**Background**

A specialist maker of model-aircraft parts sells through dealers to freestyle pilots. They fly by the view from an on-board camera, crash often and fit their own electronics. The maker needs a 5-inch FPV quadcopter frame, sold as an unpowered kit. It expects to sell 600 a year.

**Goals**

- 225 mm between diagonally opposite motor axes. Propellers sweep 130 mm discs, with at least 5 mm between discs and to the frame's upper body.
- No propeller in the flight camera's picture over a 115° horizontal field. Camera tilt adjustable over at least 30°.
- A pilot can replace a broken corner with hand tools and leave the electronics in place. Dealers want few different spares.
- The GPS sees the sky, and the video transmitter sheds its heat to outside air.
- Shop price about €130, so a works cost near €55.

**Constraints**

- Kit mass: 140 g.
- Built frame, without propellers: within 220 × 250 × 65 mm.
- Clear height for the flight stack: at least 22 mm.
- Flying mass 700 g, with a 250 g battery held by a strap. A 160 g action camera can be added. Each motor pulls 15 N.
- Survive a 100 N landing on one motor and a 200 N rearward knock on one side of the nose.
- Outdoor use, with dust and wet grass.
- Must accept:
  - motors with M3 holes on 16 to 19 mm circles;
  - a flight stack on a 30.5 mm (M3) or 20 mm (M2) square;
  - a transmitter on a 25.5 or 20 mm square (M2);
  - a flight camera 20 mm wide with M2 side screws;
  - an action camera with the usual two-finger foot and M5 thumb screw;
  - an 18 mm square GPS module;
  - a T-shaped receiver antenna and a video antenna, with soft-sleeved stems of 3.1 to 3.5 mm.

The designer's answer:

**What throttle and crashes ask**

Four motors at 15 N on 0.7 kg give 60/0.7 = 86 m/s². The battery then presses on the frame with 0.25 × 86 = 21 N and an added action camera with at most 14 N. Crashes are harsher: 100 N on a motor at the end of a long arm, and 200 N on the nose. They size the arms and the nose.

**Design decisions**

1. **A wide front stance keeps the propellers out of the picture.**
   - A true X of 225 mm puts the motors on a 159 mm square. On this body, the disc edges would appear 51° off the camera's axis and leave a field of only 101°.
   - I spread the motors to 178 mm across and 137.6 mm fore and aft. The front motors then lie 29.5 mm behind and 89 mm beside the camera's tilt axis. The disc edge appears at 64°, so the field is 129°.
   - There is little room to go wider. A 5 mm gap between discs needs 135 mm fore and aft, which allows √(225² − 135²) = 180 mm across.

2. **Separate arms are clamped between two plates.** A one-piece base with four arms has fewer parts, but one broken arm scraps it and the electronics must come out. Here each arm root lies between a bottom plate and a rear plate, crossed by three M3 screws. The root is forked round the stack screw. To change an arm, the pilot removes two screws, eases the stack screw half a turn (0.25 mm) and slides the arm out. The flight stack stays on its screws.

3. **Arms and plates are carbon laminate.** Glass laminate costs a fraction as much and does not conduct, so it would neither short a chafed motor wire nor screen the antennas. But with the 5 mm arms that glass needs, the laminate pieces would weigh about 100 g and the kit, without its loose parts, 160 g, 20 g too much. In carbon, with 4 mm arms, they measure 46.9 cm³ and weigh 46.9 × 1.6 = 75 g, which gives a kit of 160 − 100 + 75 = 135 g.

4. **The arms are 4 mm thick.** The rear arm is the worse one, with 90 mm from motor axis to clamp edge, where it is 11.9 mm wide. A 100 N landing gives 100 × 90 / 30.9 mm³ = 291 MPa. The carbon sheet is ordered to bear at least 500 MPa in bending along its fibres, and the arms are cut lengthwise to them. Arms of 5 mm would see only 186 MPa, but would add 5.6 × 1.6 = 9 g and take the kit to 144 g. Both faces are alike, so an arm turned over fits the other side. Dealers stock two kinds of arm, not four.

5. **The plates are 2.4 mm thick, with threads pressed into the rear one.** Eight countersunk press nuts sit in the rear plate from above, so screws from below pull it onto the arms. The nuts end 0.1 mm short of the arms, which lets their heads do the clamping. The bottom plate ends level with the rear arm roots. The rear plate runs on to carry the transmitter and the tail.

6. **The nose is a pair of milled aluminium sides.** Laminate sides could not take threads in their edges without brackets. Each side is 5 mm thick, and M3 threads leave 1 mm of wall on either face. The knock acts 9.8 mm above the foot. At the foot's screw hole only 2 mm of the thickness remains in a bar 4.2 mm deep: 200 × 9.8 / (2 × 4.2²/6) = 333 MPa, without help from the front strut. That would yield 6061 (about 275 MPa), so the sides are 7075 (about 500 MPa). Both faces are recessed alike, so one piece serves left and right.

7. **Printed inserts locate the flight camera.** They push into the recesses and leave 20.2 mm for the 20 mm camera. An arc slot gives 37° of tilt.

8. **The flight bay is 25 mm high.** Four bought standoffs and the cage sides carry the top plate. The M3 × 28 stack screws stand 19.2 mm above the rear plate.

9. **The tail carries heat and radio.**
   - An aluminium heat sink fills a window under the transmitter, and its fins hang 2.5 mm below the plate in open air.
   - Two printed mounts slide over the tail standoffs. At 3 and 22 mm high they fill the 25 mm, so the top plate holds them without screws.
   - The GPS tray holds its module behind the top plate and ends 1.7 mm short of the rear arms' tips, so it adds no length.

10. **Battery and action camera ride on top.** As a point load midway between posts 63.3 mm apart, the battery puts 21.4 × 63.3/4 / 14.4 mm³ = 24 MPa into the top plate at its windows. A 2 mm rubber pad stands 0.35 mm above the neighbouring screw heads, so the battery rests on rubber.

**Making, at 600 kits a year**

- Plates and arms: routed from carbon laminate, which needs no tooling. The sheets are pressed to order from 0.2 mm plies, twelve for a plate and twenty for an arm. Outer edges are chamfered 0.5 mm, which spares the motor wires.
- Cage sides and heat sink: milled and clear anodised.
- Mounts and inserts: printed in PA12 and dyed. Moulds would not pay at this volume. Each is laid so that its layers follow the load or its bores come out round.
- Battery pad: laser-cut from adhesive-backed EPDM sheet.
- Bought: M3 button-head screws in five lengths, eight press nuts, four 25 mm standoffs and one M5 nut. All screws and nuts are stainless steel.

**Wiring**

The buyer's motor wires run along the tops of the arms. On carbon a chafed wire would short, so the kit's bag holds four braided polyester sleeves, one for each motor's wires. Carbon also screens antennas, and radio reception is to be tested. The rear plate has a cable window between stack and transmitter, and the GPS mount has a notch for its leads.

**Assembly**

1. Press the eight nuts into the rear plate and bond in the heat sink.
2. Stand the four M3 × 14 screws in the bottom plate, heads on the bench. They act as locating pins.
3. Lower the arms over them, swing the roots together and add the rear plate.
4. Spin on the middle standoffs, then run in the arm and stack screws from below.
5. Fit the tail standoffs.
6. Push the inserts into the cage sides, then screw the sides down.
7. Slide on the receiver mount, then the GPS mount.
8. Fit the top plate, then the action camera base with its nut pressed in.
9. Stick on the battery pad.

Use threadlocker and 0.5 N·m throughout, but 0.2 N·m on the printed base.

**Check against the brief**

- Wheelbase: met, 225 mm. Disc gaps, at least 5 mm: met, 7.6 mm between discs, 7.4 mm to the top plate and, in plan, 6.4 mm to the receiver mount.
- Picture: met, 129° against 115°.
- Camera tilt: the slot gives 37°. Room for the camera's body at both ends is to be tested.
- Corner repair and few spares: met, with two screws out, one eased and two kinds of arm.
- Stack height: met, 25 mm, and 23.8 mm over the arm screws' tips, against 22 mm.
- Mass: not yet shown for the whole kit. The built frame has about 135 g by the working above, which leaves 5 g of the 140 g. The strap, wire sleeves and other loose parts in the bag are not in that sum and are to be weighed, and any excess must come out of the frame.
- Size: met, 200 × 222 × 54 mm within 220 × 250 × 65 mm.
- Full throttle: met for the top plate, 24 MPa, and the arms, 15 × 90 / 30.9 = 44 MPa, against 500 MPa. The printed camera base and the strap's hold on the battery are to be tested.
- 100 N landing: to be tested. The shank sees 291 MPa. Estimated peaks are 375 MPa in the arm and 180 MPa in the rear plate.
- 200 N nose knock: met for the cage side by the working above, 333 MPa against about 500. The plates and screws that hold it are to be tested.
- GPS view: to be tested, and the tray moved if reception is poor. The module lies wholly behind the top plate, but the middle of its top is 13.5 mm below it, so plate and battery hide low sky ahead. The video antenna's nylon holder reaches over its front half, and the antenna leans back above it.
- Transmitter cooling: to be tested.
- Dust and wet grass: to be tested. The open bay does not shield the electronics, so the instructions must ask for a protective coating. Aluminium is anodised, and all screws and nuts are stainless, since plain steel would rust and zinc plating would not last against carbon. The test must include scratched aluminium on carbon, which corrodes it.
- Listed equipment: met for the hole patterns. The printed seats are drawn to size, but PA12 prints vary by about 0.3 mm and the GPS ribs grip by only 0.1 mm, so these fits must be tried and corrected before release.
- Works cost: not costed. Reversible arms, a common cage side and no moulds serve it, but carbon raises it and must be priced against the €55 before release.

**Weak spots**

- The arms are soft. A rear motor rises 15 × 90³ / (3 × 55,000 × 56) = 1.2 mm at full thrust, before the clamp gives. With a 40 g motor and propeller I estimate a first mode near 80 Hz, so pilots will need a softer tune and more gyro filtering. The maker must be asked whether that will do: 5 mm arms would be nearly twice as stiff, but break the mass limit.
- Nylon inserts damp the camera less than a rubbery plastic would.
- Bare, rigid antenna stems over 3.2 mm need the gripping ribs reamed.

design.py (build123d, millimetres) builds the pieces and their assembly, and ends with product, the parts list, where each made piece names the folder of its shop programs. Its other words: bodies: what moves as one, the first standing still; joins: how the copies of a body hold; joints: a tree, each at 0 in the pose drawn; order: each copy with the way it comes from, and how far; show: about six seconds of the product at work; carries: the load of its use; yearly: how many are made in a year; spec: the ratings, loads, sizes and flows of such a product; tools: tool points with their payload.

FILE: design.py
"""A 5-inch FPV quadcopter frame, as the kit is sold (no motors or electronics).

x points to the nose and y to the craft's left; the origin is under the middle of the flight stack.
Outlines are lists of corners (x, y) or (x, y, radius). A "half" runs nose to tail on the left side.
"""
from math import cos, degrees, radians, sin, sqrt, tan

from build123d import *


# ---- Materials
LAMINATE = "carbon fibre"
PRINT_PLASTIC = "PA12"

# ---- Loads of a usual build
FLYING_KG, BATTERY_KG, ACTION_CAMERA_KG = 0.7, 0.25, 0.16  # a six-cell pack and a full-size GoPro
MOTOR_THRUST = 15.0  # N
FULL_THROTTLE = 4 * MOTOR_THRUST / FLYING_KG  # m/s2
HARD_LANDING = 100.0  # N on one motor pad
NOSE_KNOCK = 200.0  # N on one cage side
BATTERY_X = -35.0

# ---- Fasteners
M3 = 3.0
M3_PITCH = 0.5
M3_CLEAR, M2_CLEAR = 3.2, 2.2  # ISO 273, fine
M3_LOOSE = 3.4  # ISO 273, medium
HEAD_D, HEAD_H, HEAD_RIM, HEAD_TOP_D = 5.7, 1.65, 0.25, 2.6  # ISO 7380 M3
SOCKET_AF, SOCKET_DEPTH = 2.0, 1.05
TIP_CHAMFER = 0.35
THREAD_MOUTH_D = 3.3  # the countersink of press nuts and standoffs
PLATE_SCREW, BASE_SCREW, ARM_SCREW, POST_SCREW, STACK_SCREW = 6, 9, 10, 14, 28
M5, M5_AF, M5_H, M5_CHAMFER = 5.0, 8.0, 4.7, 0.5  # ISO 4032 M5
PRESS_NUT_HEAD_D, PRESS_NUT_RIM = 5.0, 0.1  # a 90 degree countersunk head
PRESS_NUT_SEAT_D, PRESS_NUT_GRIP = 4.0, 0.1  # the knurled body is this much larger than its seat
PRESS_NUT_L = 2.3  # ends short of the arm, so that its head draws the plate down

# ---- Push fits in the prints
INSERT_GRIP, NUT_GRIP = 0.04, 0.1  # a side, at the ends of the insert's key and on the camera nut's flats
INSERT_PLAY = 0.2  # a side, round the rest of the insert
RIB_R, RIB_GRIP, RIB_PLAY = 0.8, 0.1, 0.2  # a side: the wall stands clear and round ribs grip

# ---- Levels, above the underside of the bottom plate
PLATE_T = 2.4
ARM_T = 4.0  # twenty plies of 0.2; a plate has twelve
STANDOFF_L = 25.0
ARM_Z = PLATE_T
REAR_Z = ARM_Z + ARM_T
DECK_Z = REAR_Z + PLATE_T
TOP_Z = DECK_Z + STANDOFF_L
ROOF_Z = TOP_Z + PLATE_T
EDGE_CHAMFER = 0.5
CORNER_R = 1.1
LEAD_IN = 0.3

# ---- Motor axes
WHEELBASE = 225.0
MOTOR_Y = 89.0
FRONT_MOTOR = (44.7, MOTOR_Y)
REAR_MOTOR = (FRONT_MOTOR[0] - sqrt(WHEELBASE**2 - (2 * MOTOR_Y) ** 2), MOTOR_Y)
FRONT_ANGLE, REAR_ANGLE = 69.0, 135.0

# ---- Hole patterns; single places are on the left side
STACK, SMALL_STACK = 30.5, 20.0  # flight stack, 30.5 x 30.5 M3 and 20 x 20 M2
VTX_X = -55.2
VTX, SMALL_VTX = 25.5, 20.0  # video transmitter, 25.5 x 25.5 and 20 x 20
CAGE_Y = 13.7
EAR_Y = 16.6  # the edge beside the cage's rail screws, on top plate and camera base
MID_POST = (-29.8, 12.0)
TAIL_POST = (-80.6, 10.0)
CAGE_LEG = (29.8, CAGE_Y)
CAGE_FOOT = (77.3, CAGE_Y)
RAIL_SCREWS = [(33.5, CAGE_Y), (67.0, CAGE_Y)]
FRONT_NUT_REACH, REAR_NUT_REACH = 71.0, 96.0  # from the motor axis along the arm

# ---- Arms: x runs outward from the motor axis
MOTOR_CIRCLES = (16.0, 19.0)  # between opposite M3 screws of 16 x 16 and 19 x 19 motors
SHAFT_HOLE_D = 6.3
TIP_HOLE_X, TIP_HOLE_L, TIP_HOLE_W = 13.3, 8.2, 5.2
PAD_TIP = (25.5, 0, 2.6)
PAD_SIDE = [(8.0, 10.7, 3.0), (5.4, 10.7, 2.0), (4.0, 9.2), (-4.0, 9.2), (-5.4, 10.7, 2.0), (-8.4, 10.7, 2.0), (-13.2, 3.8, 12.0)]
SHANK_TAPER = 1.6  # degrees a side
FRONT_SHANK, REAR_SHANK = 74.5, 90.0
# Roots, in the frame's coordinates; left and right butt on the centre line once a knock takes up the screws' play
ROOT_GAP = 0.15
FRONT_LOBE = [(22.5, 6.3, 2.0), (31.0, 8.7, 2.0), (33.2, 11.2, 2.0), (33.2, 15.5, 2.0), (31.0, 17.6, 2.0)]
REAR_LOBE = [(-34.0, 11.0, 3.0), (-31.5, 7.5, 3.0), (-24.0, 5.5, 3.0)]
FRONT_ROOT = [(8.9, 12.9), (16.5, 9.8), (16.5, ROOT_GAP), (22.0, ROOT_GAP), *FRONT_LOBE]
REAR_ROOT = [*REAR_LOBE, (-22.0, ROOT_GAP), (-15.5, ROOT_GAP), (-15.5, 9.0), (-4.9, 14.6)]
FORK_L, FORK_MOUTH_R = 12.0, 0.7  # the root is forked round the stack screw
ROOT_WINDOW_R = 2.0  # each root has a cut-out between its three screws
FRONT_ROOT_WINDOW = [(18.6, 8.0), (25.9, 10.2), (25.9, 15.2), (20.4, 16.4), (18.6, 11.5)]
REAR_ROOT_WINDOW = [(-17.8, 7.0), (-17.8, 10.5), (-22.0, 17.0), (-25.9, 15.8), (-25.9, 8.0)]
EASE_ANGLE, ARM_PULL = 180, 40.0  # arm change: the stack screw's turn and the arm's travel

# ---- Bottom plate
WAIST = [(16.9, 30.7), (10.5, 19.6, 2.0), (-8.5, 19.6, 2.0), (-24.4, 30.5)]
BOTTOM_NOSE = [(77.5, 7.5), (80.5, 11.0, 2.0), (80.5, 15.5, 2.0), (77.5, 18.0, 3.0), (69.5, 18.0, 3.0), (66.0, 15.0, 2.0), (47.0, 15.0), (45.0, 16.6), (35.0, 16.6, 2.0), (26.8, 26.7)]
BOTTOM_TAIL = [(-34.0, 20.4, 3.0), *REAR_LOBE, (-22.0, 0, 3.0)]
SPINE_Y, BOTTOM_RAIL_Y = 2.1, 9.4  # windows lie between a plate's spine and its side rails
BOTTOM_WINDOWS = [
    [(26.0, SPINE_Y), (41.5, SPINE_Y), (35.3, BOTTOM_RAIL_Y), (26.0, 6.3)],
    [(48.0, SPINE_Y), (59.8, SPINE_Y), (52.0, BOTTOM_RAIL_Y), (40.5, BOTTOM_RAIL_Y)],
    [(65.0, SPINE_Y), (75.5, SPINE_Y), (69.0, BOTTOM_RAIL_Y), (57.3, BOTTOM_RAIL_Y)],
]
STACK_WINDOW = [(15.0, 0), (12.2, 12.2), (-12.2, 12.2), (-15.0, 0)]  # like the arm roots, it clears the ISO 4762 M2 heads of a 20 x 20 stack
STACK_WINDOW_R = 2.0

# ---- Rear plate
REAR_SHOULDER = [(25.8, 18.9), (26.8, 26.7)]
BAY_Y, TAIL_Y, TAIL_X = 12.9, 15.0, -84.0
REAR_BAY = [(-38.0, 16.0, 2.0), (-43.0, 15.8, 2.0), (-46.3, BAY_Y, 2.0)]
TAIL = [(-62.5, BAY_Y), (-65.0, TAIL_Y), (-75.0, TAIL_Y, 6.0), (TAIL_X, 12.3, 3.0), (TAIL_X, 7.3, 2.0)]  # the top plate's too
REAR_NOTCH = (-80.0, 4.0, 2.0)
CABLE_WINDOW = [(-23.0, 1.6, 1.5), (-32.3, 5.0, 1.5), (-37.8, 0, 1.5)]
TAIL_WINDOW = [(-75.7, SPINE_Y), (-69.0, SPINE_Y), (-66.0, 5.0), (-69.6, 8.6), (-75.7, 5.0)]

# ---- Top plate
TOP_SIDE = [
    (68.0, 9.0), (71.8, 10.6), (71.8, EAR_Y), (36.5, EAR_Y, 5.0), (32.5, 17.0, 5.0), (11.5, 17.0), (9.0, 14.2),
    (-8.5, 14.2), (-10.0, 15.3), (-44.5, 15.3), (-47.0, BAY_Y),
]
TOP_NOTCH = (-77.5, 4.0, 2.0)
TOP_RAIL_Y = 8.8
STRAP_WINDOWS = [
    [(-55.5, TOP_RAIL_Y), (-49.0, SPINE_Y), (-42.0, SPINE_Y), (-34.5, TOP_RAIL_Y)],
    [(-29.0, SPINE_Y), (-11.3, SPINE_Y), (-5.5, TOP_RAIL_Y), (-22.0, TOP_RAIL_Y)],
    [(-3.0, SPINE_Y), (16.5, SPINE_Y), (12.5, TOP_RAIL_Y), (2.0, TOP_RAIL_Y)],
]
END_WINDOWS = [
    [(-75.0, TOP_RAIL_Y), (-73.0, SPINE_Y), (-57.5, SPINE_Y), (-64.5, TOP_RAIL_Y)],
    [(24.7, SPINE_Y), (38.0, SPINE_Y), (31.5, TOP_RAIL_Y), (20.0, TOP_RAIL_Y)],
    [(43.0, SPINE_Y), (63.0, SPINE_Y), (63.0, TOP_RAIL_Y), (36.5, TOP_RAIL_Y)],  # under the camera base
]

# ---- Battery pad
MAT_T = 2.0
MAT_HALF = [(25.0, 0, 2.0), (16.5, 14.4, 2.0), (-22.5, 14.4), (-28.0, 9.0), (-31.5, 9.0), (-36.0, 13.2), (-69.5, 12.8, 0.6), (-56.0, 0)]
MAT_CORNER_R = 0.8
TREAD_PITCH, TREAD_ANGLE = 1.7, 45.0
SIPE_W, SIPE_DEPTH = 0.3, 0.3

# ---- Heat sink: halves about the transmitter's centre
SINK_WINDOW = [(10.5, 0), (5.3, 5.9), (-5.3, 5.9), (-10.5, 0)]
SINK_CORNER_R = 0.6
SINK_SEAT = 1.0  # the window's upper edge is bevelled at 45 degrees, and the head lies in the bevel
SINK_PLAY = 0.1  # a side, the bond line round the neck
SINK_PROUD = 0.2  # so that the transmitter bears on it
GROOVE_COUNT, GROOVE_PITCH, GROOVE_W, GROOVE_DEPTH = 3, 3.4, 2.0, 3.5
FIN_H = 2.5  # below the plate

# ---- Standoff
STANDOFF_D = 5.0  # over the knurl
STANDOFF_CHAMFER = 0.2
STANDOFF_THREAD_L = 6.0
STANDOFF_DRILL_L = 8.0
KNURL_END, KNURL_COUNT, KNURL_HELIX = 1.0, 16, 15.0
KNURL_W, KNURL_DEPTH = 0.5, 0.03
M3_TAP_DRILL = M3 - M3_PITCH

# ---- Cage side: corners are (x, height); both faces are alike, so that one piece serves left and right
CAGE_T = 5.0
RAIL_Z = TOP_Z - 4.2
CAGE_NOSE = (90.8, 12.2, 2.0)
CAGE_OUTLINE = [
    (26.0, TOP_Z, 0), (29.0, 28.3, 3.0), (26.0, DECK_Z, 0), (32.4, DECK_Z, 0), (34.7, 25.0, 3.0), (39.3, RAIL_Z, 3.0),
    (61.5, RAIL_Z, 2.0), (75.1, 4.8, 1.6), (73.2, ARM_Z, 0), (80.0, ARM_Z, 2.0), CAGE_NOSE, (78.0, 36.0, 2.0),
    (72.4, 36.0, 0.5), (72.4, TOP_Z),
]
CAGE_WINDOW = [(63.6, RAIL_Z, 0.9), (75.4, RAIL_Z, 0.9), (84.7, 12.8, 1.6), (76.8, 5.6, 1.6)]
KEY_SLOT_H = 2.0
WEB_EDGE, WEB_SLOPE = (76.0, 15.5), 42.0  # a point on the web's lower edge, and its angle
WEB_RECESS, WEB_CORNER_R = 1.5, 0.8  # the inner recess seats the camera insert
CAMERA_PIVOT = (74.2, 18.7)
CAMERA_HOLE_REACH, CAMERA_ARC_R = 3.2, 6.2
CAMERA_ARC = (100.0, 137.0)
# M3 holes in the edges: x, height of the mouth, direction, thread depth, drill depth
CAGE_THREADS = [
    (RAIL_SCREWS[0][0], TOP_Z, -1, 5.5, 7.0),
    (RAIL_SCREWS[1][0], TOP_Z, -1, 5.2, 5.5),
    (CAGE_LEG[0], DECK_Z, 1, 6.0, 7.5),
    (CAGE_FOOT[0], ARM_Z, 1, 7.0, 8.0),  # runs out into the lower opening, for the tap
]
CAGE_CHAMFER = 0.25

# ---- Camera insert
CAMERA_W = 20.0  # DJI O3 and other 20 x 20 cameras
CAMERA_PLAY = 0.2
KEY_LEAD_IN = 0.4
KEY_GRIP_L = 2.5  # the tight part of the key's ends, from the cage's inner face
TIP_RELIEF_D, TIP_RELIEF_H = 3.4, 0.5  # under the front rail screw

# ---- Action camera base: GoPro three-finger mount with an M5 nut
BASE_T = 2.5
BASE_HALF = [(65.0, 6.5), (72.0, 10.3, 0.5), (72.0, EAR_Y, 0.5), (61.5, EAR_Y, 0.5), (59.5, 14.0), (41.5, 14.0), (39.5, EAR_Y, 2.0), (29.0, EAR_Y, 0.5), (29.0, 10.5, 0.5), (36.0, 6.3)]
FINGER_X = sum(x for x, _ in RAIL_SCREWS) / 2
FINGER_Z, FINGER_R = 9.0, 7.2
FINGER_FOOT_L, FINGER_FOOT_W, FINGER_TOP_W = 17.6, 23.0, 17.6
FINGER_RAKE = 13.0  # of the front and rear faces
MIDDLE_FINGER_W, FINGER_GAP = 3.0, 3.2
GAP_FLOOR_Z, GAP_FLOOR_R = 1.2, 11.0
FINGER_BORE_D = 5.3
NUT_SEAT_Y = 6.5
SCREW_SEAT_Y, SCREW_SEAT_D = 7.5, 10.0  # spot face for the 9 mm shoulder of a GoPro thumb screw, M5 x 18 or longer

# ---- Tail mounts: x runs from the tail standoffs, z from the underside of each mount's sleeves
SLEEVE_D = 7.6
SLEEVE_BORE_D = STANDOFF_D + 0.2  # a push fit as printed
RECEIVER_H = 3.0
GPS_H = STANDOFF_L - RECEIVER_H  # the top plate holds both mounts down
STEM_RIBS, STEM_GRIP_D = 3, 3.0  # for the soft sleeves of antenna stems and legs of 3.1 to 3.5
CROSS_BAR_W = 2.8
EYE_X, EYE_Y, EYE_W = -9.0, 17.6, 5.5  # its front and outer faces, and its width
RECEIVER_ARM = [(0, 13.6, 0), (EYE_X, EYE_Y, 0), (-20.0, EYE_Y, 0), (-20.0, EYE_Y - EYE_W, 0), (-8.0, EYE_Y - EYE_W, 3.0), (-1.0, 7.8, 0)]
HEEL_EDGE, HEEL_H = (-3.8, 11.3), 1.7  # the arms deepen behind the rear plate's corners
EYE_BACK = [(-16.0, RECEIVER_H, 0.5), (-19.3, -4.2)]
RECEIVER_SIDE = [(0, RECEIVER_H, 0), *EYE_BACK, (-17.5, -6.4), (-12.5, -6.4), (EYE_X, -HEEL_H, 0), (0, -HEEL_H, 0)]
EYE_CENTRE, EYE_D = (-14.3, -2.0), 4.8
EYE_THROAT_D, EYE_THROAT_L = 4.4, 2.0  # ribbed, at the inner end
GPS_MODULE, GPS_DEPTH = 18.0, 7.3  # 18 x 18 GPS module
GPS_SIZE = GPS_MODULE + 2 * RIB_PLAY
GPS_RIB_PITCH, PUSH_OUT_D = 6.0, 12.0
GPS_RIB_Z = 3.0  # the ribs start this far above the floor, so that the wall springs behind them
TRAY_WALL, TRAY_FLOOR, TRAY_TILT = 1.5, 1.5, 20.0
TRAY_CORNER = (-24.7, -3.4)  # rear edge of the floor
TRAY_L = 25.5
LIP_X, LIP_L, LIP_H, LIP_RIDGE_H, LIP_END_SLOPE = 3.5, 11.5, 1.2, 2.0, 35.0
LIP_CATCH, LIP_LAND = 0.3, 0.3  # over the module's edge, with a 45 degree underside
CATCH_L = 5.0  # each lip overhangs only in the middle of its wall, away from the stiff corners
CABLE_NOTCH_W, CABLE_NOTCH_Z = 5.0, 8.5  # for the GPS and antenna leads
GPS_WEB_X, GPS_WEB_T, GPS_WEB_Z = -3.5, 2.0, 3.8
TUBE_D, TUBE_LEAN, TUBE_L = 7.0, 40.0, 16.0
TUBE_X, BRIDGE_Z = -3.0, 14.0  # where the tube's axis leaves the underside of the bridge
TUBE_BORE_D = 3.7
TUBE_SLIT_W = 0.8
BRIDGE_T, BRIDGE_W, BRIDGE_L, BRIDGE_R = 4.0, 23.0, 7.3, 1.5
TUBE_BLEND_R = 1.0
GUSSET_W, GUSSET_H = 3.0, 5.5  # between the bridge and each sleeve

UP = (Align.CENTER, Align.CENTER, Align.MIN)
DOWN = (Align.CENTER, Align.CENTER, Align.MAX)


# ---- Sketch helpers
def outline(corners, radius=CORNER_R):
    """A face through the corners, each rounded by its own radius or the common one."""
    points = [c[:2] for c in corners]
    radii = [c[2] if len(c) > 2 else radius for c in corners]
    with BuildSketch(mode=Mode.PRIVATE) as shape:
        with BuildLine():
            FilletPolyline(points, radius=radii, close=True)
        make_face()
    return shape.face()


def other_side(corners):
    return [(x, -y, *rest) for x, y, *rest in corners]


def whole(half):
    """The corners of a symmetric outline, from its left half."""
    return [*half, *other_side([c for c in reversed(half) if c[1] != 0])]


def both_sides(*places):
    return [(x, side * y) for x, y in places for side in (1, -1)]


def square(size, x=0.0):
    return both_sides((x + size / 2, size / 2), (x - size / 2, size / 2))


def window_pairs(windows, radius=CORNER_R):
    return [outline(corners, radius) for window in windows for corners in (window, other_side(window))]


def step(start, length, angle):
    return (start[0] + length * cos(radians(angle)), start[1] + length * sin(radians(angle)))


FRONT_NUT = step(FRONT_MOTOR, -FRONT_NUT_REACH, FRONT_ANGLE)
REAR_NUT = step(REAR_MOTOR, -REAR_NUT_REACH, REAR_ANGLE)
ARM_SCREWS = both_sides(FRONT_NUT, REAR_NUT)
STACK_SCREWS = square(STACK)
POST_SCREWS = both_sides(CAGE_LEG, MID_POST)
STANDOFFS = both_sides(MID_POST, TAIL_POST)
PRESS_NUTS = ARM_SCREWS + STACK_SCREWS
BOTTOM_SCREWS = PRESS_NUTS + POST_SCREWS + both_sides(CAGE_FOOT)
REAR_SCREWS = POST_SCREWS + both_sides(TAIL_POST)
TOP_SCREWS = STANDOFFS + both_sides(*RAIL_SCREWS)
SLEEVES = both_sides((0, TAIL_POST[1]))


def from_below(places):
    return [Plane(place[:2], z_dir=(0, 0, -1)) for place in places]


def rim(part):
    """The outer edges of a plate's two faces."""
    faces = part.faces().sort_by(Axis.Z)
    return faces[0].outer_wire().edges() + faces[-1].outer_wire().edges()


# ---- Arms and plates
def arm(motor, angle, shank, root, window, nut_reach, stack_screw, post):
    """A solid, flat arm, alike on both faces: drawn as the left one, and turned over for the right."""

    def local(corner):
        p = (Vector(*corner[:2]) - Vector(*motor)).rotate(Axis.Z, -angle)
        return (p.X, p.Y, *corner[2:])

    neck_x, neck_y, _ = PAD_SIDE[-1]
    side = [*PAD_SIDE, (-shank, neck_y + (shank + neck_x) * tan(radians(SHANK_TAPER)), 2.0)]
    fork = local(stack_screw)
    slot_from, slot_to = (d / 2 for d in MOTOR_CIRCLES)
    with BuildPart() as part:
        with BuildSketch() as blank:
            add(outline([PAD_TIP, *side, *map(local, root), *other_side(side)[::-1]]))
            with Locations((fork[0] - FORK_L / 2, fork[1])):
                SlotCenterToCenter(FORK_L, M3_CLEAR, mode=Mode.SUBTRACT)
            fillet([v for v in blank.vertices(Select.LAST) if v.X < fork[0] - M3_CLEAR / 2 - 0.1], FORK_MOUTH_R)
        extrude(amount=ARM_T)
        chamfer(rim(part.part), EDGE_CHAMFER)
        with BuildSketch():
            Circle(SHAFT_HOLE_D / 2)
            with PolarLocations((slot_from + slot_to) / 2, 4, start_angle=45):
                SlotCenterToCenter(slot_to - slot_from, M3_CLEAR)
            with Locations((TIP_HOLE_X, 0)):
                Ellipse(TIP_HOLE_L / 2, TIP_HOLE_W / 2)
        extrude(amount=ARM_T, mode=Mode.SUBTRACT)
        extrude(outline([local(corner) for corner in window], ROOT_WINDOW_R), ARM_T, dir=(0, 0, 1), mode=Mode.SUBTRACT)
        screws = [(-nut_reach, 0), local(post)]
        with Locations(*from_below(screws), *[(x, y, ARM_T) for x, y in screws]):
            CounterSinkHole(M3_CLEAR / 2, M3_CLEAR / 2 + LEAD_IN, counter_sink_angle=90)
    return part.part


def make_front_arm():
    return arm(FRONT_MOTOR, FRONT_ANGLE, FRONT_SHANK, FRONT_ROOT, FRONT_ROOT_WINDOW, FRONT_NUT_REACH, (STACK / 2, STACK / 2), CAGE_LEG)


def make_rear_arm():
    return arm(REAR_MOTOR, REAR_ANGLE, REAR_SHANK, REAR_ROOT, REAR_ROOT_WINDOW, REAR_NUT_REACH, (-STACK / 2, STACK / 2), MID_POST)


def plate(half, windows, screws, holes=()):
    """A routed plate with chamfered rims. The M3 holes have a lead-in where their screws enter; other holes are (diameter, places)."""
    with BuildPart() as part:
        extrude(outline(whole(half)), PLATE_T, dir=(0, 0, 1))
        chamfer(rim(part.part), EDGE_CHAMFER)
        extrude(windows, PLATE_T, dir=(0, 0, 1), mode=Mode.SUBTRACT)
        with Locations(*screws):
            CounterSinkHole(M3_CLEAR / 2, M3_CLEAR / 2 + LEAD_IN, counter_sink_angle=90)
        for d, places in holes:
            with Locations(*places):
                Hole(d / 2)
    return part.part


def make_bottom_plate():
    stack_window = outline(whole(STACK_WINDOW), STACK_WINDOW_R)
    return plate([*BOTTOM_NOSE, *WAIST, *BOTTOM_TAIL], [*window_pairs(BOTTOM_WINDOWS), stack_window], from_below(BOTTOM_SCREWS))


def sink_outline(grow=0.0):
    """The heat sink's window in the rear plate, about its own centre."""
    with BuildSketch(mode=Mode.PRIVATE) as window:
        add(outline(whole(SINK_WINDOW), SINK_CORNER_R))
        if grow:
            offset(amount=grow)
    return window.face()


def make_rear_plate():
    windows = [*window_pairs([TAIL_WINDOW]), outline(whole(CABLE_WINDOW))]
    holes = [(M2_CLEAR, square(SMALL_STACK) + square(VTX, VTX_X) + square(SMALL_VTX, VTX_X))]
    with BuildPart() as part:
        add(plate([*FRONT_LOBE, *REAR_SHOULDER, *WAIST, *REAR_BAY, *TAIL, REAR_NOTCH], windows, from_below(REAR_SCREWS), holes))
        extrude(Pos(VTX_X, 0) * sink_outline(), PLATE_T, dir=(0, 0, 1), mode=Mode.SUBTRACT)
        chamfer(part.edges(Select.LAST).group_by(Axis.Z)[-1], SINK_SEAT)
        with Locations(*[(x, y, PLATE_T) for x, y in PRESS_NUTS]):
            CounterSinkHole(PRESS_NUT_SEAT_D / 2, PRESS_NUT_HEAD_D / 2, counter_sink_angle=90)
    return part.part


def make_top_plate():
    screws = [(x, y, PLATE_T) for x, y in TOP_SCREWS]
    return plate([*TOP_SIDE, *TAIL, TOP_NOTCH], window_pairs(STRAP_WINDOWS + END_WINDOWS), screws)


# ---- Cage and heat sink
def cage_window(grow=0.0):
    """The raked window, cut across into key slot, web and lower opening."""
    with BuildSketch(mode=Mode.PRIVATE) as window:
        add(outline(CAGE_WINDOW))
        if grow:
            offset(amount=grow)
    web_top = Plane((0, RAIL_Z - KEY_SLOT_H - grow, 0), z_dir=(0, 1, 0))
    web_bottom = Plane(WEB_EDGE, z_dir=step((0, 0), 1, WEB_SLOPE + 90))
    face = window.face()
    return face.split(web_top), face.split(web_bottom), face.split(web_bottom, Keep.BOTTOM)


def camera_holes():
    """Two holes and an arc slot for the camera's M2 side screws."""
    first, last = CAMERA_ARC
    with BuildSketch(mode=Mode.PRIVATE) as holes:
        with Locations(CAMERA_PIVOT, step(CAMERA_PIVOT, CAMERA_HOLE_REACH, last)):
            Circle(M2_CLEAR / 2)
        with BuildLine(mode=Mode.PRIVATE) as swing:
            CenterArc(CAMERA_PIVOT, CAMERA_ARC_R, first, last - first)
        SlotArc(swing.edge(), M2_CLEAR)
    return holes.sketch


def eased(face, radius):
    """The face with its sharp corners rounded for a cutter."""
    sharp = [v for v in face.vertices() if all(e.geom_type == GeomType.LINE for e in face.edges() if e.distance_to(v) < 1e-5)]
    return face.fillet_2d(radius, sharp)


def cage_openings():
    """The key slot above the web and the opening below it."""
    key_slot, _, opening = cage_window()
    return [eased(key_slot, WEB_CORNER_R), eased(opening, WEB_CORNER_R)]


def make_cage_side():
    with BuildPart() as part:
        extrude(outline(CAGE_OUTLINE), CAGE_T, dir=(0, 0, 1))
        chamfer(rim(part.part), CAGE_CHAMFER)
        extrude(outline(CAGE_WINDOW), WEB_RECESS, dir=(0, 0, 1), mode=Mode.SUBTRACT)
        extrude(Pos(0, 0, CAGE_T) * outline(CAGE_WINDOW), WEB_RECESS, dir=(0, 0, -1), mode=Mode.SUBTRACT)
        extrude([*cage_openings(), *camera_holes().faces()], CAGE_T, dir=(0, 0, 1), mode=Mode.SUBTRACT)
        for x, height, way, thread, drilled in CAGE_THREADS:
            with Locations(Plane((x, height, CAGE_T / 2), z_dir=(0, way, 0))):
                Cylinder(M3 / 2, thread, align=UP, mode=Mode.SUBTRACT)
                Cylinder(M3_TAP_DRILL / 2, drilled, align=UP, mode=Mode.SUBTRACT)
    return part.part


def make_heat_sink():
    """Bonded into the rear plate from above; the transmitter holds its head in the bevel, and its fins hang in the airflow."""
    with BuildPart() as part:
        extrude(Pos(0, 0, PLATE_T + SINK_PROUD) * sink_outline(SINK_SEAT), SINK_PROUD + SINK_SEAT + SINK_PLAY, dir=(0, 0, -1))
        chamfer(part.faces().sort_by(Axis.Z)[0].edges(), SINK_SEAT + SINK_PLAY)
        extrude(part.faces().sort_by(Axis.Z)[0], FIN_H + PLATE_T - SINK_SEAT - SINK_PLAY)
        chamfer(part.faces().sort_by(Axis.Z)[0].edges(), LEAD_IN)
        with BuildSketch(Plane.XY.offset(-FIN_H)):
            with GridLocations(0, GROOVE_PITCH, 1, GROOVE_COUNT):
                Rectangle(2 * SINK_WINDOW[0][0], GROOVE_W)
        extrude(amount=GROOVE_DEPTH, mode=Mode.SUBTRACT)
    return part.part


# ---- Prints
def make_right_camera_insert():
    """Fills the cage's inner recess and narrows the gap to the camera; its key fills the slot above the web, and grips with a short land on each end."""
    key, pad, _ = cage_window(-INSERT_PLAY)
    proud = CAGE_Y - CAGE_T / 2 - (CAMERA_W + CAMERA_PLAY) / 2
    with BuildPart() as part:
        extrude(eased(cage_window(INSERT_GRIP)[0], WEB_CORNER_R + INSERT_GRIP), KEY_GRIP_L, dir=(0, 0, 1))
        chamfer(part.faces().sort_by(Axis.Z)[-1].edges(), LEAD_IN)
        split(bisect_by=Plane.ZX.offset(RAIL_Z - INSERT_PLAY), keep=Keep.BOTTOM)
        split(bisect_by=Plane.ZX.offset(RAIL_Z - KEY_SLOT_H + INSERT_PLAY), keep=Keep.TOP)
        with BuildPart() as filler:
            extrude(Pos(0, 0, -proud) * eased(pad, CORNER_R), proud + WEB_RECESS, dir=(0, 0, 1))
            chamfer(filler.faces().sort_by(Axis.Z)[-1].edges(), KEY_LEAD_IN)
        extrude(eased(key, WEB_CORNER_R - INSERT_PLAY), CAGE_T - CAGE_CHAMFER, dir=(0, 0, 1))
        chamfer(part.faces().sort_by(Axis.Z)[-1].edges(), KEY_LEAD_IN)
        extrude(camera_holes(), CAGE_T, both=True, mode=Mode.SUBTRACT)
        with Locations((RAIL_SCREWS[1][0], RAIL_Z, CAGE_T / 2)):
            Cylinder(TIP_RELIEF_D / 2, 2 * TIP_RELIEF_H, rotation=(90, 0, 0), mode=Mode.SUBTRACT)
    return part.part


def make_left_camera_insert():
    with BuildPart() as part:
        add(make_right_camera_insert())
        mirror(about=Plane.XY, mode=Mode.REPLACE)
    return part.part


def make_action_camera_base():
    pivot = Plane((FINGER_X, 0, FINGER_Z), x_dir=(1, 0, 0), z_dir=(0, -1, 0))
    with BuildPart() as part:
        extrude(outline(whole(BASE_HALF)), BASE_T, dir=(0, 0, 1))
        with BuildSketch(Plane.XZ):
            with BuildLine():
                crown = CenterArc((FINGER_X, FINGER_Z), FINGER_R, FINGER_RAKE, 180 - 2 * FINGER_RAKE)
                Polyline(crown @ 1, (FINGER_X - FINGER_FOOT_L / 2, BASE_T), (FINGER_X + FINGER_FOOT_L / 2, BASE_T), crown @ 0)
            make_face()
        extrude(amount=FINGER_FOOT_W / 2, both=True)
        with BuildSketch(Plane.YZ.offset(FINGER_X)):
            cheek = [(FINGER_FOOT_W / 2, BASE_T), (FINGER_FOOT_W / 2, FINGER_Z + FINGER_R), (FINGER_TOP_W / 2, FINGER_Z + FINGER_R)]
            Polygon(*cheek, align=None)
            mirror(about=Plane.YZ)
        extrude(amount=FINGER_FOOT_L / 2, both=True, mode=Mode.SUBTRACT)
        with BuildPart(mode=Mode.SUBTRACT):
            with BuildSketch(Plane.YZ.offset(FINGER_X)):
                with Locations(*[(side * (MIDDLE_FINGER_W + FINGER_GAP) / 2, FINGER_Z) for side in (1, -1)]):
                    Rectangle(FINGER_GAP, 2 * FINGER_Z)
            extrude(amount=GAP_FLOOR_R, both=True)
            with Locations((FINGER_X, 0, GAP_FLOOR_Z + GAP_FLOOR_R)):
                Cylinder(GAP_FLOOR_R, FINGER_FOOT_W, rotation=(90, 0, 0), mode=Mode.INTERSECT)
        with Locations(pivot):
            Hole(FINGER_BORE_D / 2)
        with BuildSketch(pivot.offset(-SCREW_SEAT_Y)):
            Circle(SCREW_SEAT_D / 2)
        extrude(amount=-FINGER_FOOT_W / 2, mode=Mode.SUBTRACT)
        with BuildSketch(pivot.offset(NUT_SEAT_Y)):
            RegularPolygon(M5_AF / 2 - NUT_GRIP, 6, major_radius=False)
        extrude(amount=FINGER_FOOT_W / 2, mode=Mode.SUBTRACT)
        with Locations(*both_sides(*RAIL_SCREWS)):
            Hole(M3_LOOSE / 2)
    return part.part


def leaning(x, z, angle):
    """A plane whose normal leans back from upright."""
    return Plane(Location((x, 0, z), (0, -angle, 0)))


def ribbed_bore(d):
    """A bore whose ribs grip an antenna."""
    with BuildSketch(mode=Mode.PRIVATE) as bore:
        Circle(d / 2)
        with PolarLocations(STEM_GRIP_D / 2 + RIB_R, STEM_RIBS, start_angle=180):
            Circle(RIB_R, mode=Mode.SUBTRACT)
    return bore.sketch


def make_receiver_mount():
    """Two splayed arms whose eyes carry the T antenna across the tail; its soft legs are bowed into them."""
    depth = RECEIVER_H - min(z for _, z, *_ in RECEIVER_SIDE)
    eye = Plane((EYE_CENTRE[0], EYE_Y - EYE_W + EYE_THROAT_L, EYE_CENTRE[1]), x_dir=(0, 0, 1), z_dir=(0, 1, 0))
    with BuildPart() as part:
        extrude(Pos(0, 0, RECEIVER_H) * outline(RECEIVER_ARM[::-1]), depth, dir=(0, 0, -1))
        extrude(Plane.XZ * outline(RECEIVER_SIDE), EYE_Y, dir=(0, 1, 0), mode=Mode.INTERSECT)
        with Locations(Location(HEEL_EDGE, -45)):
            Box(EYE_Y, 2 * EYE_Y, HEEL_H, align=(Align.MIN, Align.CENTER, Align.MAX), mode=Mode.SUBTRACT)
        extrude(eye * ribbed_bore(EYE_THROAT_D), EYE_W, both=True, mode=Mode.SUBTRACT)
        with BuildSketch(eye):
            Circle(EYE_D / 2)
        extrude(amount=EYE_W, mode=Mode.SUBTRACT)
        mirror(about=Plane.XZ)
        with BuildSketch():
            with Locations(*SLEEVES):
                Circle(SLEEVE_D / 2)
            Rectangle(CROSS_BAR_W, 2 * TAIL_POST[1], align=(Align.MIN, Align.CENTER))
        extrude(amount=RECEIVER_H)
        with Locations(*from_below(SLEEVES)):
            CounterSinkHole(SLEEVE_BORE_D / 2, SLEEVE_BORE_D / 2 + LEAD_IN, counter_sink_angle=90)
    return part.part


def gps_tray():
    """An open tray that leans back. The module goes in front edge first and snaps past a lip on each side; ribs grip it, and a finger pushes it out through the floor."""
    floor = leaning(*TRAY_CORNER, TRAY_TILT)
    seat = floor * Pos(TRAY_WALL + GPS_SIZE / 2, 0, TRAY_FLOOR)
    front = (seat * Pos(GPS_SIZE / 2, 0)).position
    mouth = GPS_SIZE / 2
    width, height = GPS_SIZE + 2 * TRAY_WALL, TRAY_FLOOR + GPS_DEPTH
    with BuildPart() as part:
        with BuildSketch(floor):
            Rectangle(TRAY_L, width, align=(Align.MIN, Align.CENTER))
        extrude(amount=height)
        split(bisect_by=Plane.YZ.offset(GPS_WEB_X + GPS_WEB_T / 2), keep=Keep.BOTTOM)
        with BuildSketch(Plane.XY.offset(BRIDGE_Z)):
            with Locations((GPS_WEB_X, 0)):
                Rectangle(GPS_WEB_T, 2 * TAIL_POST[1], align=(Align.MIN, Align.CENTER))
        extrude(amount=GPS_WEB_Z - BRIDGE_Z)
        with BuildPart(mode=Mode.SUBTRACT):
            with BuildSketch(floor.offset(TRAY_FLOOR)):
                with Locations((TRAY_WALL, 0)):
                    Rectangle(TRAY_L, GPS_SIZE, align=(Align.MIN, Align.CENTER))
            extrude(amount=GPS_DEPTH)
            split(bisect_by=Plane.YZ.offset(front.X), keep=Keep.BOTTOM)
        with BuildPart(mode=Mode.PRIVATE) as rib:
            Cylinder(RIB_R, GPS_DEPTH - GPS_RIB_Z, align=UP)
            chamfer(rib.edges().filter_by(GeomType.CIRCLE), RIB_GRIP + LEAD_IN)
        with Locations(seat * Pos(0, 0, GPS_RIB_Z)):
            with GridLocations(GPS_RIB_PITCH, GPS_MODULE + 2 * (RIB_R - RIB_GRIP), 2, 2):
                add(rib.part)
        with Locations(seat.position):
            Hole(PUSH_OUT_D / 2)
        with BuildPart(mode=Mode.PRIVATE) as lips:
            with BuildSketch(Plane.YZ):
                Polygon((width / 2, 0), (width / 2, LIP_H), (mouth, LIP_RIDGE_H), (mouth, 0), align=None)
                mirror(about=Plane.YZ)
            extrude(amount=LIP_L)
            split(bisect_by=leaning(0, 0, LIP_END_SLOPE), keep=Keep.BOTTOM)
            with BuildSketch(Plane.YZ.offset(TRAY_WALL + mouth - LIP_X)):
                catch = GPS_MODULE / 2 - LIP_CATCH
                rise = mouth - catch
                Polygon((mouth, LIP_RIDGE_H), (catch, rise + LIP_LAND), (catch, rise), (mouth, 0), align=None)
                mirror(about=Plane.YZ)
            extrude(amount=CATCH_L / 2, both=True)
        with Locations(floor * Pos(LIP_X, 0, height)):
            add(lips.part)
        with BuildSketch(Plane.YZ):
            with Locations((0, BRIDGE_Z)):
                SlotCenterToCenter(2 * (BRIDGE_Z - CABLE_NOTCH_Z), CABLE_NOTCH_W, rotation=90)
        extrude(amount=-TRAY_L / 2, mode=Mode.SUBTRACT)
    return part.part


def antenna_tube():
    """A slit tube that springs over the video antenna's stem and grips it with its ribs, on a bridge that leans back."""
    lean = leaning(TUBE_X, 0, TUBE_LEAN)
    with BuildPart() as part:
        with BuildSketch(lean):
            SlotOverall(BRIDGE_W, BRIDGE_T, rotation=90)
        extrude(amount=BRIDGE_L, both=True)
        fillet(part.faces().sort_by(Axis(lean.origin, lean.z_dir))[-1].edges(), BRIDGE_R)
        with BuildSketch(lean):
            Circle(TUBE_D / 2)
        extrude(amount=TUBE_L, both=True)
        fillet(part.edges(Select.NEW), TUBE_BLEND_R)
        split(bisect_by=Plane.XY)
        with BuildSketch(*[Plane.XZ.offset(side * (BRIDGE_W - BRIDGE_T - GUSSET_W) / 2) for side in (1, -1)]):
            Polygon((TUBE_X, 0), (0, 0), (0, GUSSET_H), (TUBE_X - GUSSET_H * tan(radians(TUBE_LEAN)), GUSSET_H), align=None)
        extrude(amount=GUSSET_W / 2, both=True)
        extrude(lean * ribbed_bore(TUBE_BORE_D), TUBE_L, both=True, mode=Mode.SUBTRACT)
        with Locations(lean.offset(TUBE_L)):
            CounterSinkHole(STEM_GRIP_D / 4, TUBE_BORE_D / 2 + LEAD_IN, TUBE_D, counter_sink_angle=60)
        with Locations(lean.offset(BRIDGE_L)):
            Cylinder(TUBE_BORE_D / 2, TUBE_L, align=DOWN, mode=Mode.SUBTRACT)
            Box(TUBE_D, TUBE_SLIT_W, TUBE_L, align=(Align.MIN, Align.CENTER, Align.MIN), mode=Mode.SUBTRACT)
    return part.part


def make_gps_mount():
    """Two unbroken sleeves from the receiver mount to the top plate, with the GPS tray and the video antenna's tube between them."""
    tray, tube = gps_tray(), antenna_tube()
    with BuildPart() as part:
        with Locations(*SLEEVES):
            Cylinder(SLEEVE_D / 2, GPS_H, align=UP)
        add(tray)
        with Locations((0, 0, BRIDGE_Z)):
            add(tube)
        with Locations(*from_below(SLEEVES)):
            CounterSinkHole(SLEEVE_BORE_D / 2, SLEEVE_BORE_D / 2 + LEAD_IN, counter_sink_angle=90)
    return part.part


# ---- Battery pad
def mat_outline():
    with BuildSketch(mode=Mode.PRIVATE) as mat:
        add(outline(whole(MAT_HALF), MAT_CORNER_R))
        add(window_pairs(STRAP_WINDOWS), mode=Mode.SUBTRACT)
    return mat.face()


def sipe_row():
    """Where the sipes cross the centre line: the first x, the step and the count; and the y at which they end."""
    box, slope = mat_outline().bounding_box(), radians(TREAD_ANGLE)
    reach, pitch = box.max.Y + TREAD_PITCH, TREAD_PITCH / sin(slope)
    run_out = box.max.Y / tan(slope)
    return box.min.X - run_out, pitch, round((box.size.X + 2 * run_out) / pitch), reach


def make_battery_pad():
    """Cut from rubber sheet with an acrylic adhesive on its back; a diamond tread grips the battery."""
    first, pitch, count, reach = sipe_row()
    with BuildPart() as part:
        extrude(mat_outline(), MAT_T, dir=(0, 0, 1))
        for angle in (TREAD_ANGLE, -TREAD_ANGLE):
            with Locations(*[(first + k * pitch, 0, MAT_T) for k in range(count)]):
                Box(2 * reach / sin(radians(TREAD_ANGLE)), SIPE_W, SIPE_DEPTH, rotation=(0, 0, angle), align=DOWN, mode=Mode.SUBTRACT)
    return part.part


# ---- Bought pieces
def make_button_screw(length):
    with BuildPart() as part:
        with BuildSketch(Plane.XZ):
            with BuildLine():
                shank = Polyline(
                    (HEAD_TOP_D / 2, HEAD_H), (0, HEAD_H), (0, -length), (M3 / 2 - TIP_CHAMFER, -length),
                    (M3 / 2, TIP_CHAMFER - length), (M3 / 2, 0), (HEAD_D / 2, 0), (HEAD_D / 2, HEAD_RIM),
                )
                RadiusArc(shank @ 0, shank @ 1, HEAD_D / 2)
            make_face()
        revolve(axis=Axis.Z)
        with BuildSketch(Plane.XY.offset(HEAD_H)):
            RegularPolygon(SOCKET_AF / 2, 6, major_radius=False)
        extrude(amount=-SOCKET_DEPTH, mode=Mode.SUBTRACT)
    return part.part


def make_press_nut():
    body_r, head_r = (PRESS_NUT_SEAT_D + PRESS_NUT_GRIP) / 2, PRESS_NUT_HEAD_D / 2
    with BuildPart() as part:
        Cylinder(body_r, PRESS_NUT_L, align=DOWN)
        chamfer(part.edges().sort_by(Axis.Z)[0], LEAD_IN)
        Cone(body_r, head_r, head_r - body_r, align=DOWN)
        Cylinder(head_r, PRESS_NUT_RIM, align=UP)
        with Locations(Plane((0, 0, -PRESS_NUT_L), z_dir=(0, 0, -1))):
            CounterSinkHole(M3 / 2, THREAD_MOUTH_D / 2, counter_sink_angle=90)
    return part.part


def make_standoff():
    """Round, with a fine, shallow diamond texture and M3 in both ends."""
    band, r = STANDOFF_L - 2 * KNURL_END, STANDOFF_D / 2
    with BuildPart() as part:
        Cylinder(r, STANDOFF_L, align=UP)
        chamfer(part.edges().filter_by(GeomType.CIRCLE), STANDOFF_CHAMFER)
        for hand in (1, -1):
            with BuildSketch(Plane.XY.offset(KNURL_END), mode=Mode.PRIVATE) as grooves:
                with PolarLocations(r, KNURL_COUNT, start_angle=hand * 90 / KNURL_COUNT):
                    Polygon((-KNURL_DEPTH, 0), (KNURL_DEPTH, -KNURL_W), (KNURL_DEPTH, KNURL_W), align=None)
            twist = hand * degrees(band * tan(radians(KNURL_HELIX)) / r)
            faces = (Pos(0, 0, KNURL_END) * grooves.sketch_local).faces()
            add([Solid.extrude_linear_with_rotation(face, (0, 0, KNURL_END), (0, 0, band), twist) for face in faces], mode=Mode.SUBTRACT)
        with Locations(Plane((0, 0, 0), z_dir=(0, 0, -1)), (0, 0, STANDOFF_L)):
            CounterSinkHole(M3 / 2, THREAD_MOUTH_D / 2, STANDOFF_THREAD_L, counter_sink_angle=90)
            Cylinder(M3_TAP_DRILL / 2, STANDOFF_DRILL_L, align=DOWN, mode=Mode.SUBTRACT)
    return part.part


def make_m5_nut():
    with BuildPart() as part:
        Cylinder(M5_AF / 2 / cos(radians(30)), M5_H, align=UP)
        chamfer(part.edges().filter_by(GeomType.CIRCLE), M5_CHAMFER)
        with BuildSketch():
            RegularPolygon(M5_AF / 2, 6, major_radius=False)
        extrude(amount=M5_H, mode=Mode.INTERSECT)
        Hole(M5 / 2)
    return part.part


def at(x, y, level, turn=(0, 0, 0)):
    """A place on the frame, which stands on the heads of its lowest screws."""
    return Location((x, y, HEAD_H + level), turn)

if __name__ == "__main__":
    front_arm, rear_arm = make_front_arm(), make_rear_arm()
    cage_side, standoff, press_nut = make_cage_side(), make_standoff(), make_press_nut()
    screw = {length: make_button_screw(length) for length in (PLATE_SCREW, BASE_SCREW, ARM_SCREW, POST_SCREW, STACK_SCREW)}
    over, upright = (180, 0, 0), (90, 0, 0)
    cage_inside = CAGE_Y - CAGE_T / 2
    assembly = Compound(children=[
        at(0, 0, 0) * make_bottom_plate(),  # Bottom plate-1
        at(0, 0, REAR_Z) * make_rear_plate(),  # Rear plate-1
        at(0, 0, TOP_Z) * make_top_plate(),  # Top plate-1
        at(*FRONT_MOTOR, ARM_Z, (0, 0, FRONT_ANGLE)) * front_arm,  # Front arm-1
        at(FRONT_MOTOR[0], -MOTOR_Y, REAR_Z, (180, 0, FRONT_ANGLE)) * front_arm,  # Front arm-2
        at(*REAR_MOTOR, ARM_Z, (0, 0, REAR_ANGLE)) * rear_arm,  # Rear arm-1
        at(REAR_MOTOR[0], -MOTOR_Y, REAR_Z, (180, 0, REAR_ANGLE)) * rear_arm,  # Rear arm-2
        at(0, cage_inside + CAGE_T, 0, upright) * cage_side,  # Cage side-1
        at(0, -cage_inside, 0, upright) * cage_side,  # Cage side-2
        at(0, cage_inside, 0, upright) * make_left_camera_insert(),  # Left camera insert-1
        at(0, -cage_inside, 0, upright) * make_right_camera_insert(),  # Right camera insert-1
        at(VTX_X, 0, REAR_Z) * make_heat_sink(),  # Heat sink-1
        *[at(x, y, DECK_Z) * standoff for x, y in STANDOFFS],  # Standoff
        at(TAIL_POST[0], 0, DECK_Z) * make_receiver_mount(),  # Receiver mount-1
        at(TAIL_POST[0], 0, DECK_Z + RECEIVER_H) * make_gps_mount(),  # GPS mount-1
        at(0, 0, ROOF_Z) * make_action_camera_base(),  # Action camera base-1
        at(FINGER_X, -NUT_SEAT_Y, ROOF_Z + FINGER_Z, upright) * make_m5_nut(),  # Camera nut-1
        at(0, 0, ROOF_Z) * make_battery_pad(),  # Battery pad-1
        *[at(x, y, DECK_Z) * press_nut for x, y in PRESS_NUTS],  # Press nut
        *[at(x, y, 0, over) * screw[ARM_SCREW] for x, y in ARM_SCREWS],  # Arm screw
        *[at(x, y, 0, over) * screw[STACK_SCREW] for x, y in STACK_SCREWS],  # Stack screw
        *[at(x, y, 0, over) * screw[POST_SCREW] for x, y in POST_SCREWS],  # Post screw
        *[at(x, y, 0, over) * screw[PLATE_SCREW] for x, y in both_sides(CAGE_FOOT)],  # Plate screw
        *[at(x, y, REAR_Z, over) * screw[PLATE_SCREW] for x, y in both_sides(TAIL_POST)],  # Plate screw
        *[at(x, y, ROOF_Z) * screw[PLATE_SCREW] for x, y in STANDOFFS],  # Plate screw
        *[at(x, y, ROOF_Z + BASE_T) * screw[BASE_SCREW] for x, y in both_sides(*RAIL_SCREWS)],  # Base screw
    ])


ABOVE, BELOW = [0, 0, 1], [0, 0, -1]


def copies(name, *numbers):
    return [f"{name}-{n}" for n in numbers]


def made(name, material, finish):
    return {name: {"folder": name.lower().replace(" ", "_"), "material": material, "finish": finish}}


def m3_thread(mouth, end):
    return {"male": False, "d": M3, "pitch": M3_PITCH, "from": mouth, "to": end}


def odd_length_screw(length, grams):
    thread = {**m3_thread([0, 0, 0], [0, 0, -length]), "male": True}
    return {"bought": f"button head socket screw M3 x {length}", "material": "stainless steel 304", "finish": "stainless steel", "grams": grams, "threads": [thread]}


def turns_out(length):
    return 360 * length / M3_PITCH


# The quick arm change, the kit's only movement: two screws come out, the stack screw is eased, and the fork slides off it.
ARMS = [
    ("front left", "Front arm-1", FRONT_MOTOR, FRONT_ANGLE, 1),
    ("front right", "Front arm-2", FRONT_MOTOR, FRONT_ANGLE, -1),
    ("rear left", "Rear arm-1", REAR_MOTOR, REAR_ANGLE, 1),
    ("rear right", "Rear arm-2", REAR_MOTOR, REAR_ANGLE, -1),
]
CLAMP_SCREWS = [
    ("Arm screw", ARM_SCREWS, turns_out(ARM_SCREW), True),
    ("Post screw", POST_SCREWS, turns_out(POST_SCREW), True),
    ("Stack screw", STACK_SCREWS, EASE_ANGLE, False),
]
BODIES, JOINTS = {"frame": ["Bottom plate-1"]}, []
for index, (corner, arm_copy, motor_at, arm_angle, hand) in enumerate(ARMS):
    freed = {}
    for piece, screw_places, turn, comes_out in CLAMP_SCREWS:
        body = f"{corner} {piece.lower()}"
        BODIES[body], freed[body] = copies(piece, index + 1), turn
        JOINTS.append({
            "name": body, "type": "screw", "on": "frame", "moves": body, "at": [*screw_places[index], HEAD_H], "axis": BELOW,
            "pitch": M3_PITCH, "range": [0, turn], "comes_out": comes_out, "lifted": True,
        })
    body = f"{corner} arm"
    BODIES[body] = [arm_copy]
    JOINTS.append({
        "name": body, "type": "slide", "on": "frame", "moves": body, "at": [motor_at[0], hand * motor_at[1], HEAD_H + ARM_Z + ARM_T / 2],
        "axis": [*step((0, 0), 1, hand * arm_angle), 0], "range": [0, ARM_PULL], "after": freed, "comes_out": True, "lifted": True,
    })


def pose(kind, out):
    """All joints of one type, at home (0) or out (1)."""
    return {joint["name"]: joint["range"][out] for joint in JOINTS if joint["type"] == kind}


PLATE_LOOK, MOUNT_LOOK, INSERT_LOOK = "#3a3a3e plastic", "#1e1e21 plastic", "#c0141e plastic"

product = {
    "name": "5-inch FPV quadcopter frame",
    "yearly": 600,
    "pieces": {
        **made("Bottom plate", LAMINATE, PLATE_LOOK),
        **made("Rear plate", LAMINATE, PLATE_LOOK),
        **made("Top plate", LAMINATE, PLATE_LOOK),
        **made("Front arm", LAMINATE, PLATE_LOOK),
        **made("Rear arm", LAMINATE, PLATE_LOOK),
        **made("Cage side", "aluminium 7075-T6", "aluminium"),
        **made("Heat sink", "aluminium 6061-T6", "aluminium"),
        **made("Left camera insert", PRINT_PLASTIC, INSERT_LOOK),
        **made("Right camera insert", PRINT_PLASTIC, INSERT_LOOK),
        **made("Action camera base", PRINT_PLASTIC, MOUNT_LOOK),
        **made("Receiver mount", PRINT_PLASTIC, MOUNT_LOOK),
        **made("GPS mount", PRINT_PLASTIC, MOUNT_LOOK),
        **made("Battery pad", "rubber EPDM", "black rubber"),
        "Standoff": {"bought": "finely textured round standoff M3 x 25, female-female, outside 5", "material": "aluminium 6061-T6", "finish": "black anodised", "grams": 1.0,
                     "threads": [m3_thread([0, 0, 0], [0, 0, STANDOFF_THREAD_L]), m3_thread([0, 0, STANDOFF_L], [0, 0, STANDOFF_L - STANDOFF_THREAD_L])]},
        "Press nut": {"bought": "countersunk press nut M3, knurled, for 2.4 to 2.5 mm plate", "material": "stainless steel 304", "finish": "stainless steel", "grams": 0.15,
                      "threads": [m3_thread([0, 0, PRESS_NUT_RIM], [0, 0, -PRESS_NUT_L])]},
        "Camera nut": {"bought": "ISO4032 M5", "finish": "stainless steel"},
        "Plate screw": {"bought": f"ISO7380 M3x{PLATE_SCREW}", "finish": "stainless steel"},
        "Base screw": odd_length_screw(BASE_SCREW, 0.65),
        "Arm screw": {"bought": f"ISO7380 M3x{ARM_SCREW}", "finish": "stainless steel"},
        "Post screw": {"bought": f"ISO7380 M3x{POST_SCREW}", "finish": "stainless steel"},
        "Stack screw": {"bought": f"ISO7380 M3x{STACK_SCREW}", "finish": "stainless steel"},
    },
    # No drives, boards or cables: the buyer adds motors, flight stack, transmitter, cameras and battery.
    # Strap, motor wire sleeves, foam feet, nylon stack nuts, transmitter screws and spare screws stay in the kit's bag
    "bodies": BODIES,
    "joints": JOINTS,
    "show": [{"move": pose(kind, out), "seconds": 1.5} for kind, out in (("screw", 1), ("slide", 1), ("slide", 0), ("screw", 0))],
    "joins": [
        *[[nut, "Rear plate-1", "press"] for nut in copies("Press nut", *range(1, 9))],
        ["Heat sink-1", "Rear plate-1", "glue"],  # epoxy for 120 C, in the bevel and round the neck
        ["Left camera insert-1", "Cage side-1", "press"],
        ["Right camera insert-1", "Cage side-2", "press"],
        ["Camera nut-1", "Action camera base-1", "press"],
        ["Battery pad-1", "Top plate-1", "glue"],  # the sheet's adhesive backing, once its liner is peeled off
    ],
    # The four post screws go in first, their heads on the bench: as pins they locate arms, rear plate, middle standoffs and cage.
    # Each arm swings about its pin until its root meets its neighbour's; the lead-ins then take its other two screws.
    # The middle standoffs, spun on finger-tight, keep the sandwich together while it is lifted for the screws from below.
    # Every screw gets medium threadlocker and 0.5 N m; the four that bear on the printed base get 0.2 N m
    "order": [
        {"put": ["Bottom plate-1"]},
        {"put": copies("Post screw", 1, 2, 3, 4), "from": BELOW, "travel": 20},
        {"put": ["Front arm-1", "Rear arm-1"], "from": ABOVE, "travel": 15},
        {"put": ["Front arm-2", "Rear arm-2"], "from": ABOVE, "travel": 15},
        {"group": "deck", "steps": [
            {"put": ["Rear plate-1"]},
            {"put": copies("Press nut", *range(1, 9)), "from": ABOVE, "travel": 8},
            {"put": ["Heat sink-1"], "from": ABOVE, "travel": 10},
        ]},
        {"put": ["@deck"], "from": ABOVE, "travel": 15},
        {"put": copies("Standoff", 1, 2), "from": ABOVE, "travel": 25},
        {"put": copies("Arm screw", 1, 2, 3, 4), "from": BELOW, "travel": 15},
        {"put": copies("Stack screw", 1, 2, 3, 4), "from": BELOW, "travel": 32},
        {"put": copies("Plate screw", 3, 4), "from": BELOW, "travel": 20},
        {"put": copies("Standoff", 3, 4), "from": ABOVE, "travel": 25},
        {"group": "left cage", "steps": [{"put": ["Cage side-1"]}, {"put": ["Left camera insert-1"], "from": [0, -1, 0], "travel": 10}]},
        {"put": ["@left cage"], "from": ABOVE, "travel": 40},
        {"group": "right cage", "steps": [{"put": ["Cage side-2"]}, {"put": ["Right camera insert-1"], "from": [0, 1, 0], "travel": 10}]},
        {"put": ["@right cage"], "from": ABOVE, "travel": 40},
        {"put": copies("Plate screw", 1, 2), "from": BELOW, "travel": 20},
        {"put": ["Receiver mount-1"], "from": ABOVE, "travel": 40},
        {"put": ["GPS mount-1"], "from": ABOVE, "travel": 35},
        {"put": ["Top plate-1"], "from": ABOVE, "travel": 15},
        {"put": copies("Plate screw", 5, 6, 7, 8), "from": ABOVE, "travel": 12},
        {"group": "camera base", "steps": [{"put": ["Action camera base-1"]}, {"put": ["Camera nut-1"], "from": [0, -1, 0], "travel": 12}]},
        {"put": ["@camera base"], "from": ABOVE, "travel": 10},
        {"put": copies("Base screw", 1, 2, 3, 4), "from": ABOVE, "travel": 25},
        {"put": ["Battery pad-1"], "from": ABOVE, "travel": 20},
    ],
    # The frame carries a six-cell battery and an action camera at full throttle; each arm takes one motor's thrust, or a hard landing.
    "tools": [
        {"on": "Battery pad-1", "at": [BATTERY_X, 0, HEAD_H + ROOF_Z + MAT_T], "payload_kg": BATTERY_KG},
        {"on": "Action camera base-1", "at": [FINGER_X, 0, HEAD_H + ROOF_Z + FINGER_Z], "payload_kg": ACTION_CAMERA_KG},
    ],
    "carries": [{"on": ["Battery pad-1"], "newtons": FULL_THROTTLE * BATTERY_KG}, {"on": ["Action camera base-1"], "newtons": FULL_THROTTLE * ACTION_CAMERA_KG}],
    "spec": {
        "grams": 140,
        "mates": [["Rear plate-1", f"holes {size:g}"] for size in (STACK, VTX, SMALL_STACK)],
        "loads": [
            *[{"on": piece, "newtons": force, "way": ABOVE, "at": [*motor, HEAD_H + REAR_Z]}
              for piece, motor in (("Front arm-1", FRONT_MOTOR), ("Rear arm-1", REAR_MOTOR)) for force in (MOTOR_THRUST, HARD_LANDING)],
            {"on": "Cage side-1", "newtons": NOSE_KNOCK, "way": [-1, 0, 0], "at": [CAGE_NOSE[0], CAGE_Y, HEAD_H + CAGE_NOSE[1]]},
        ],
    },
}
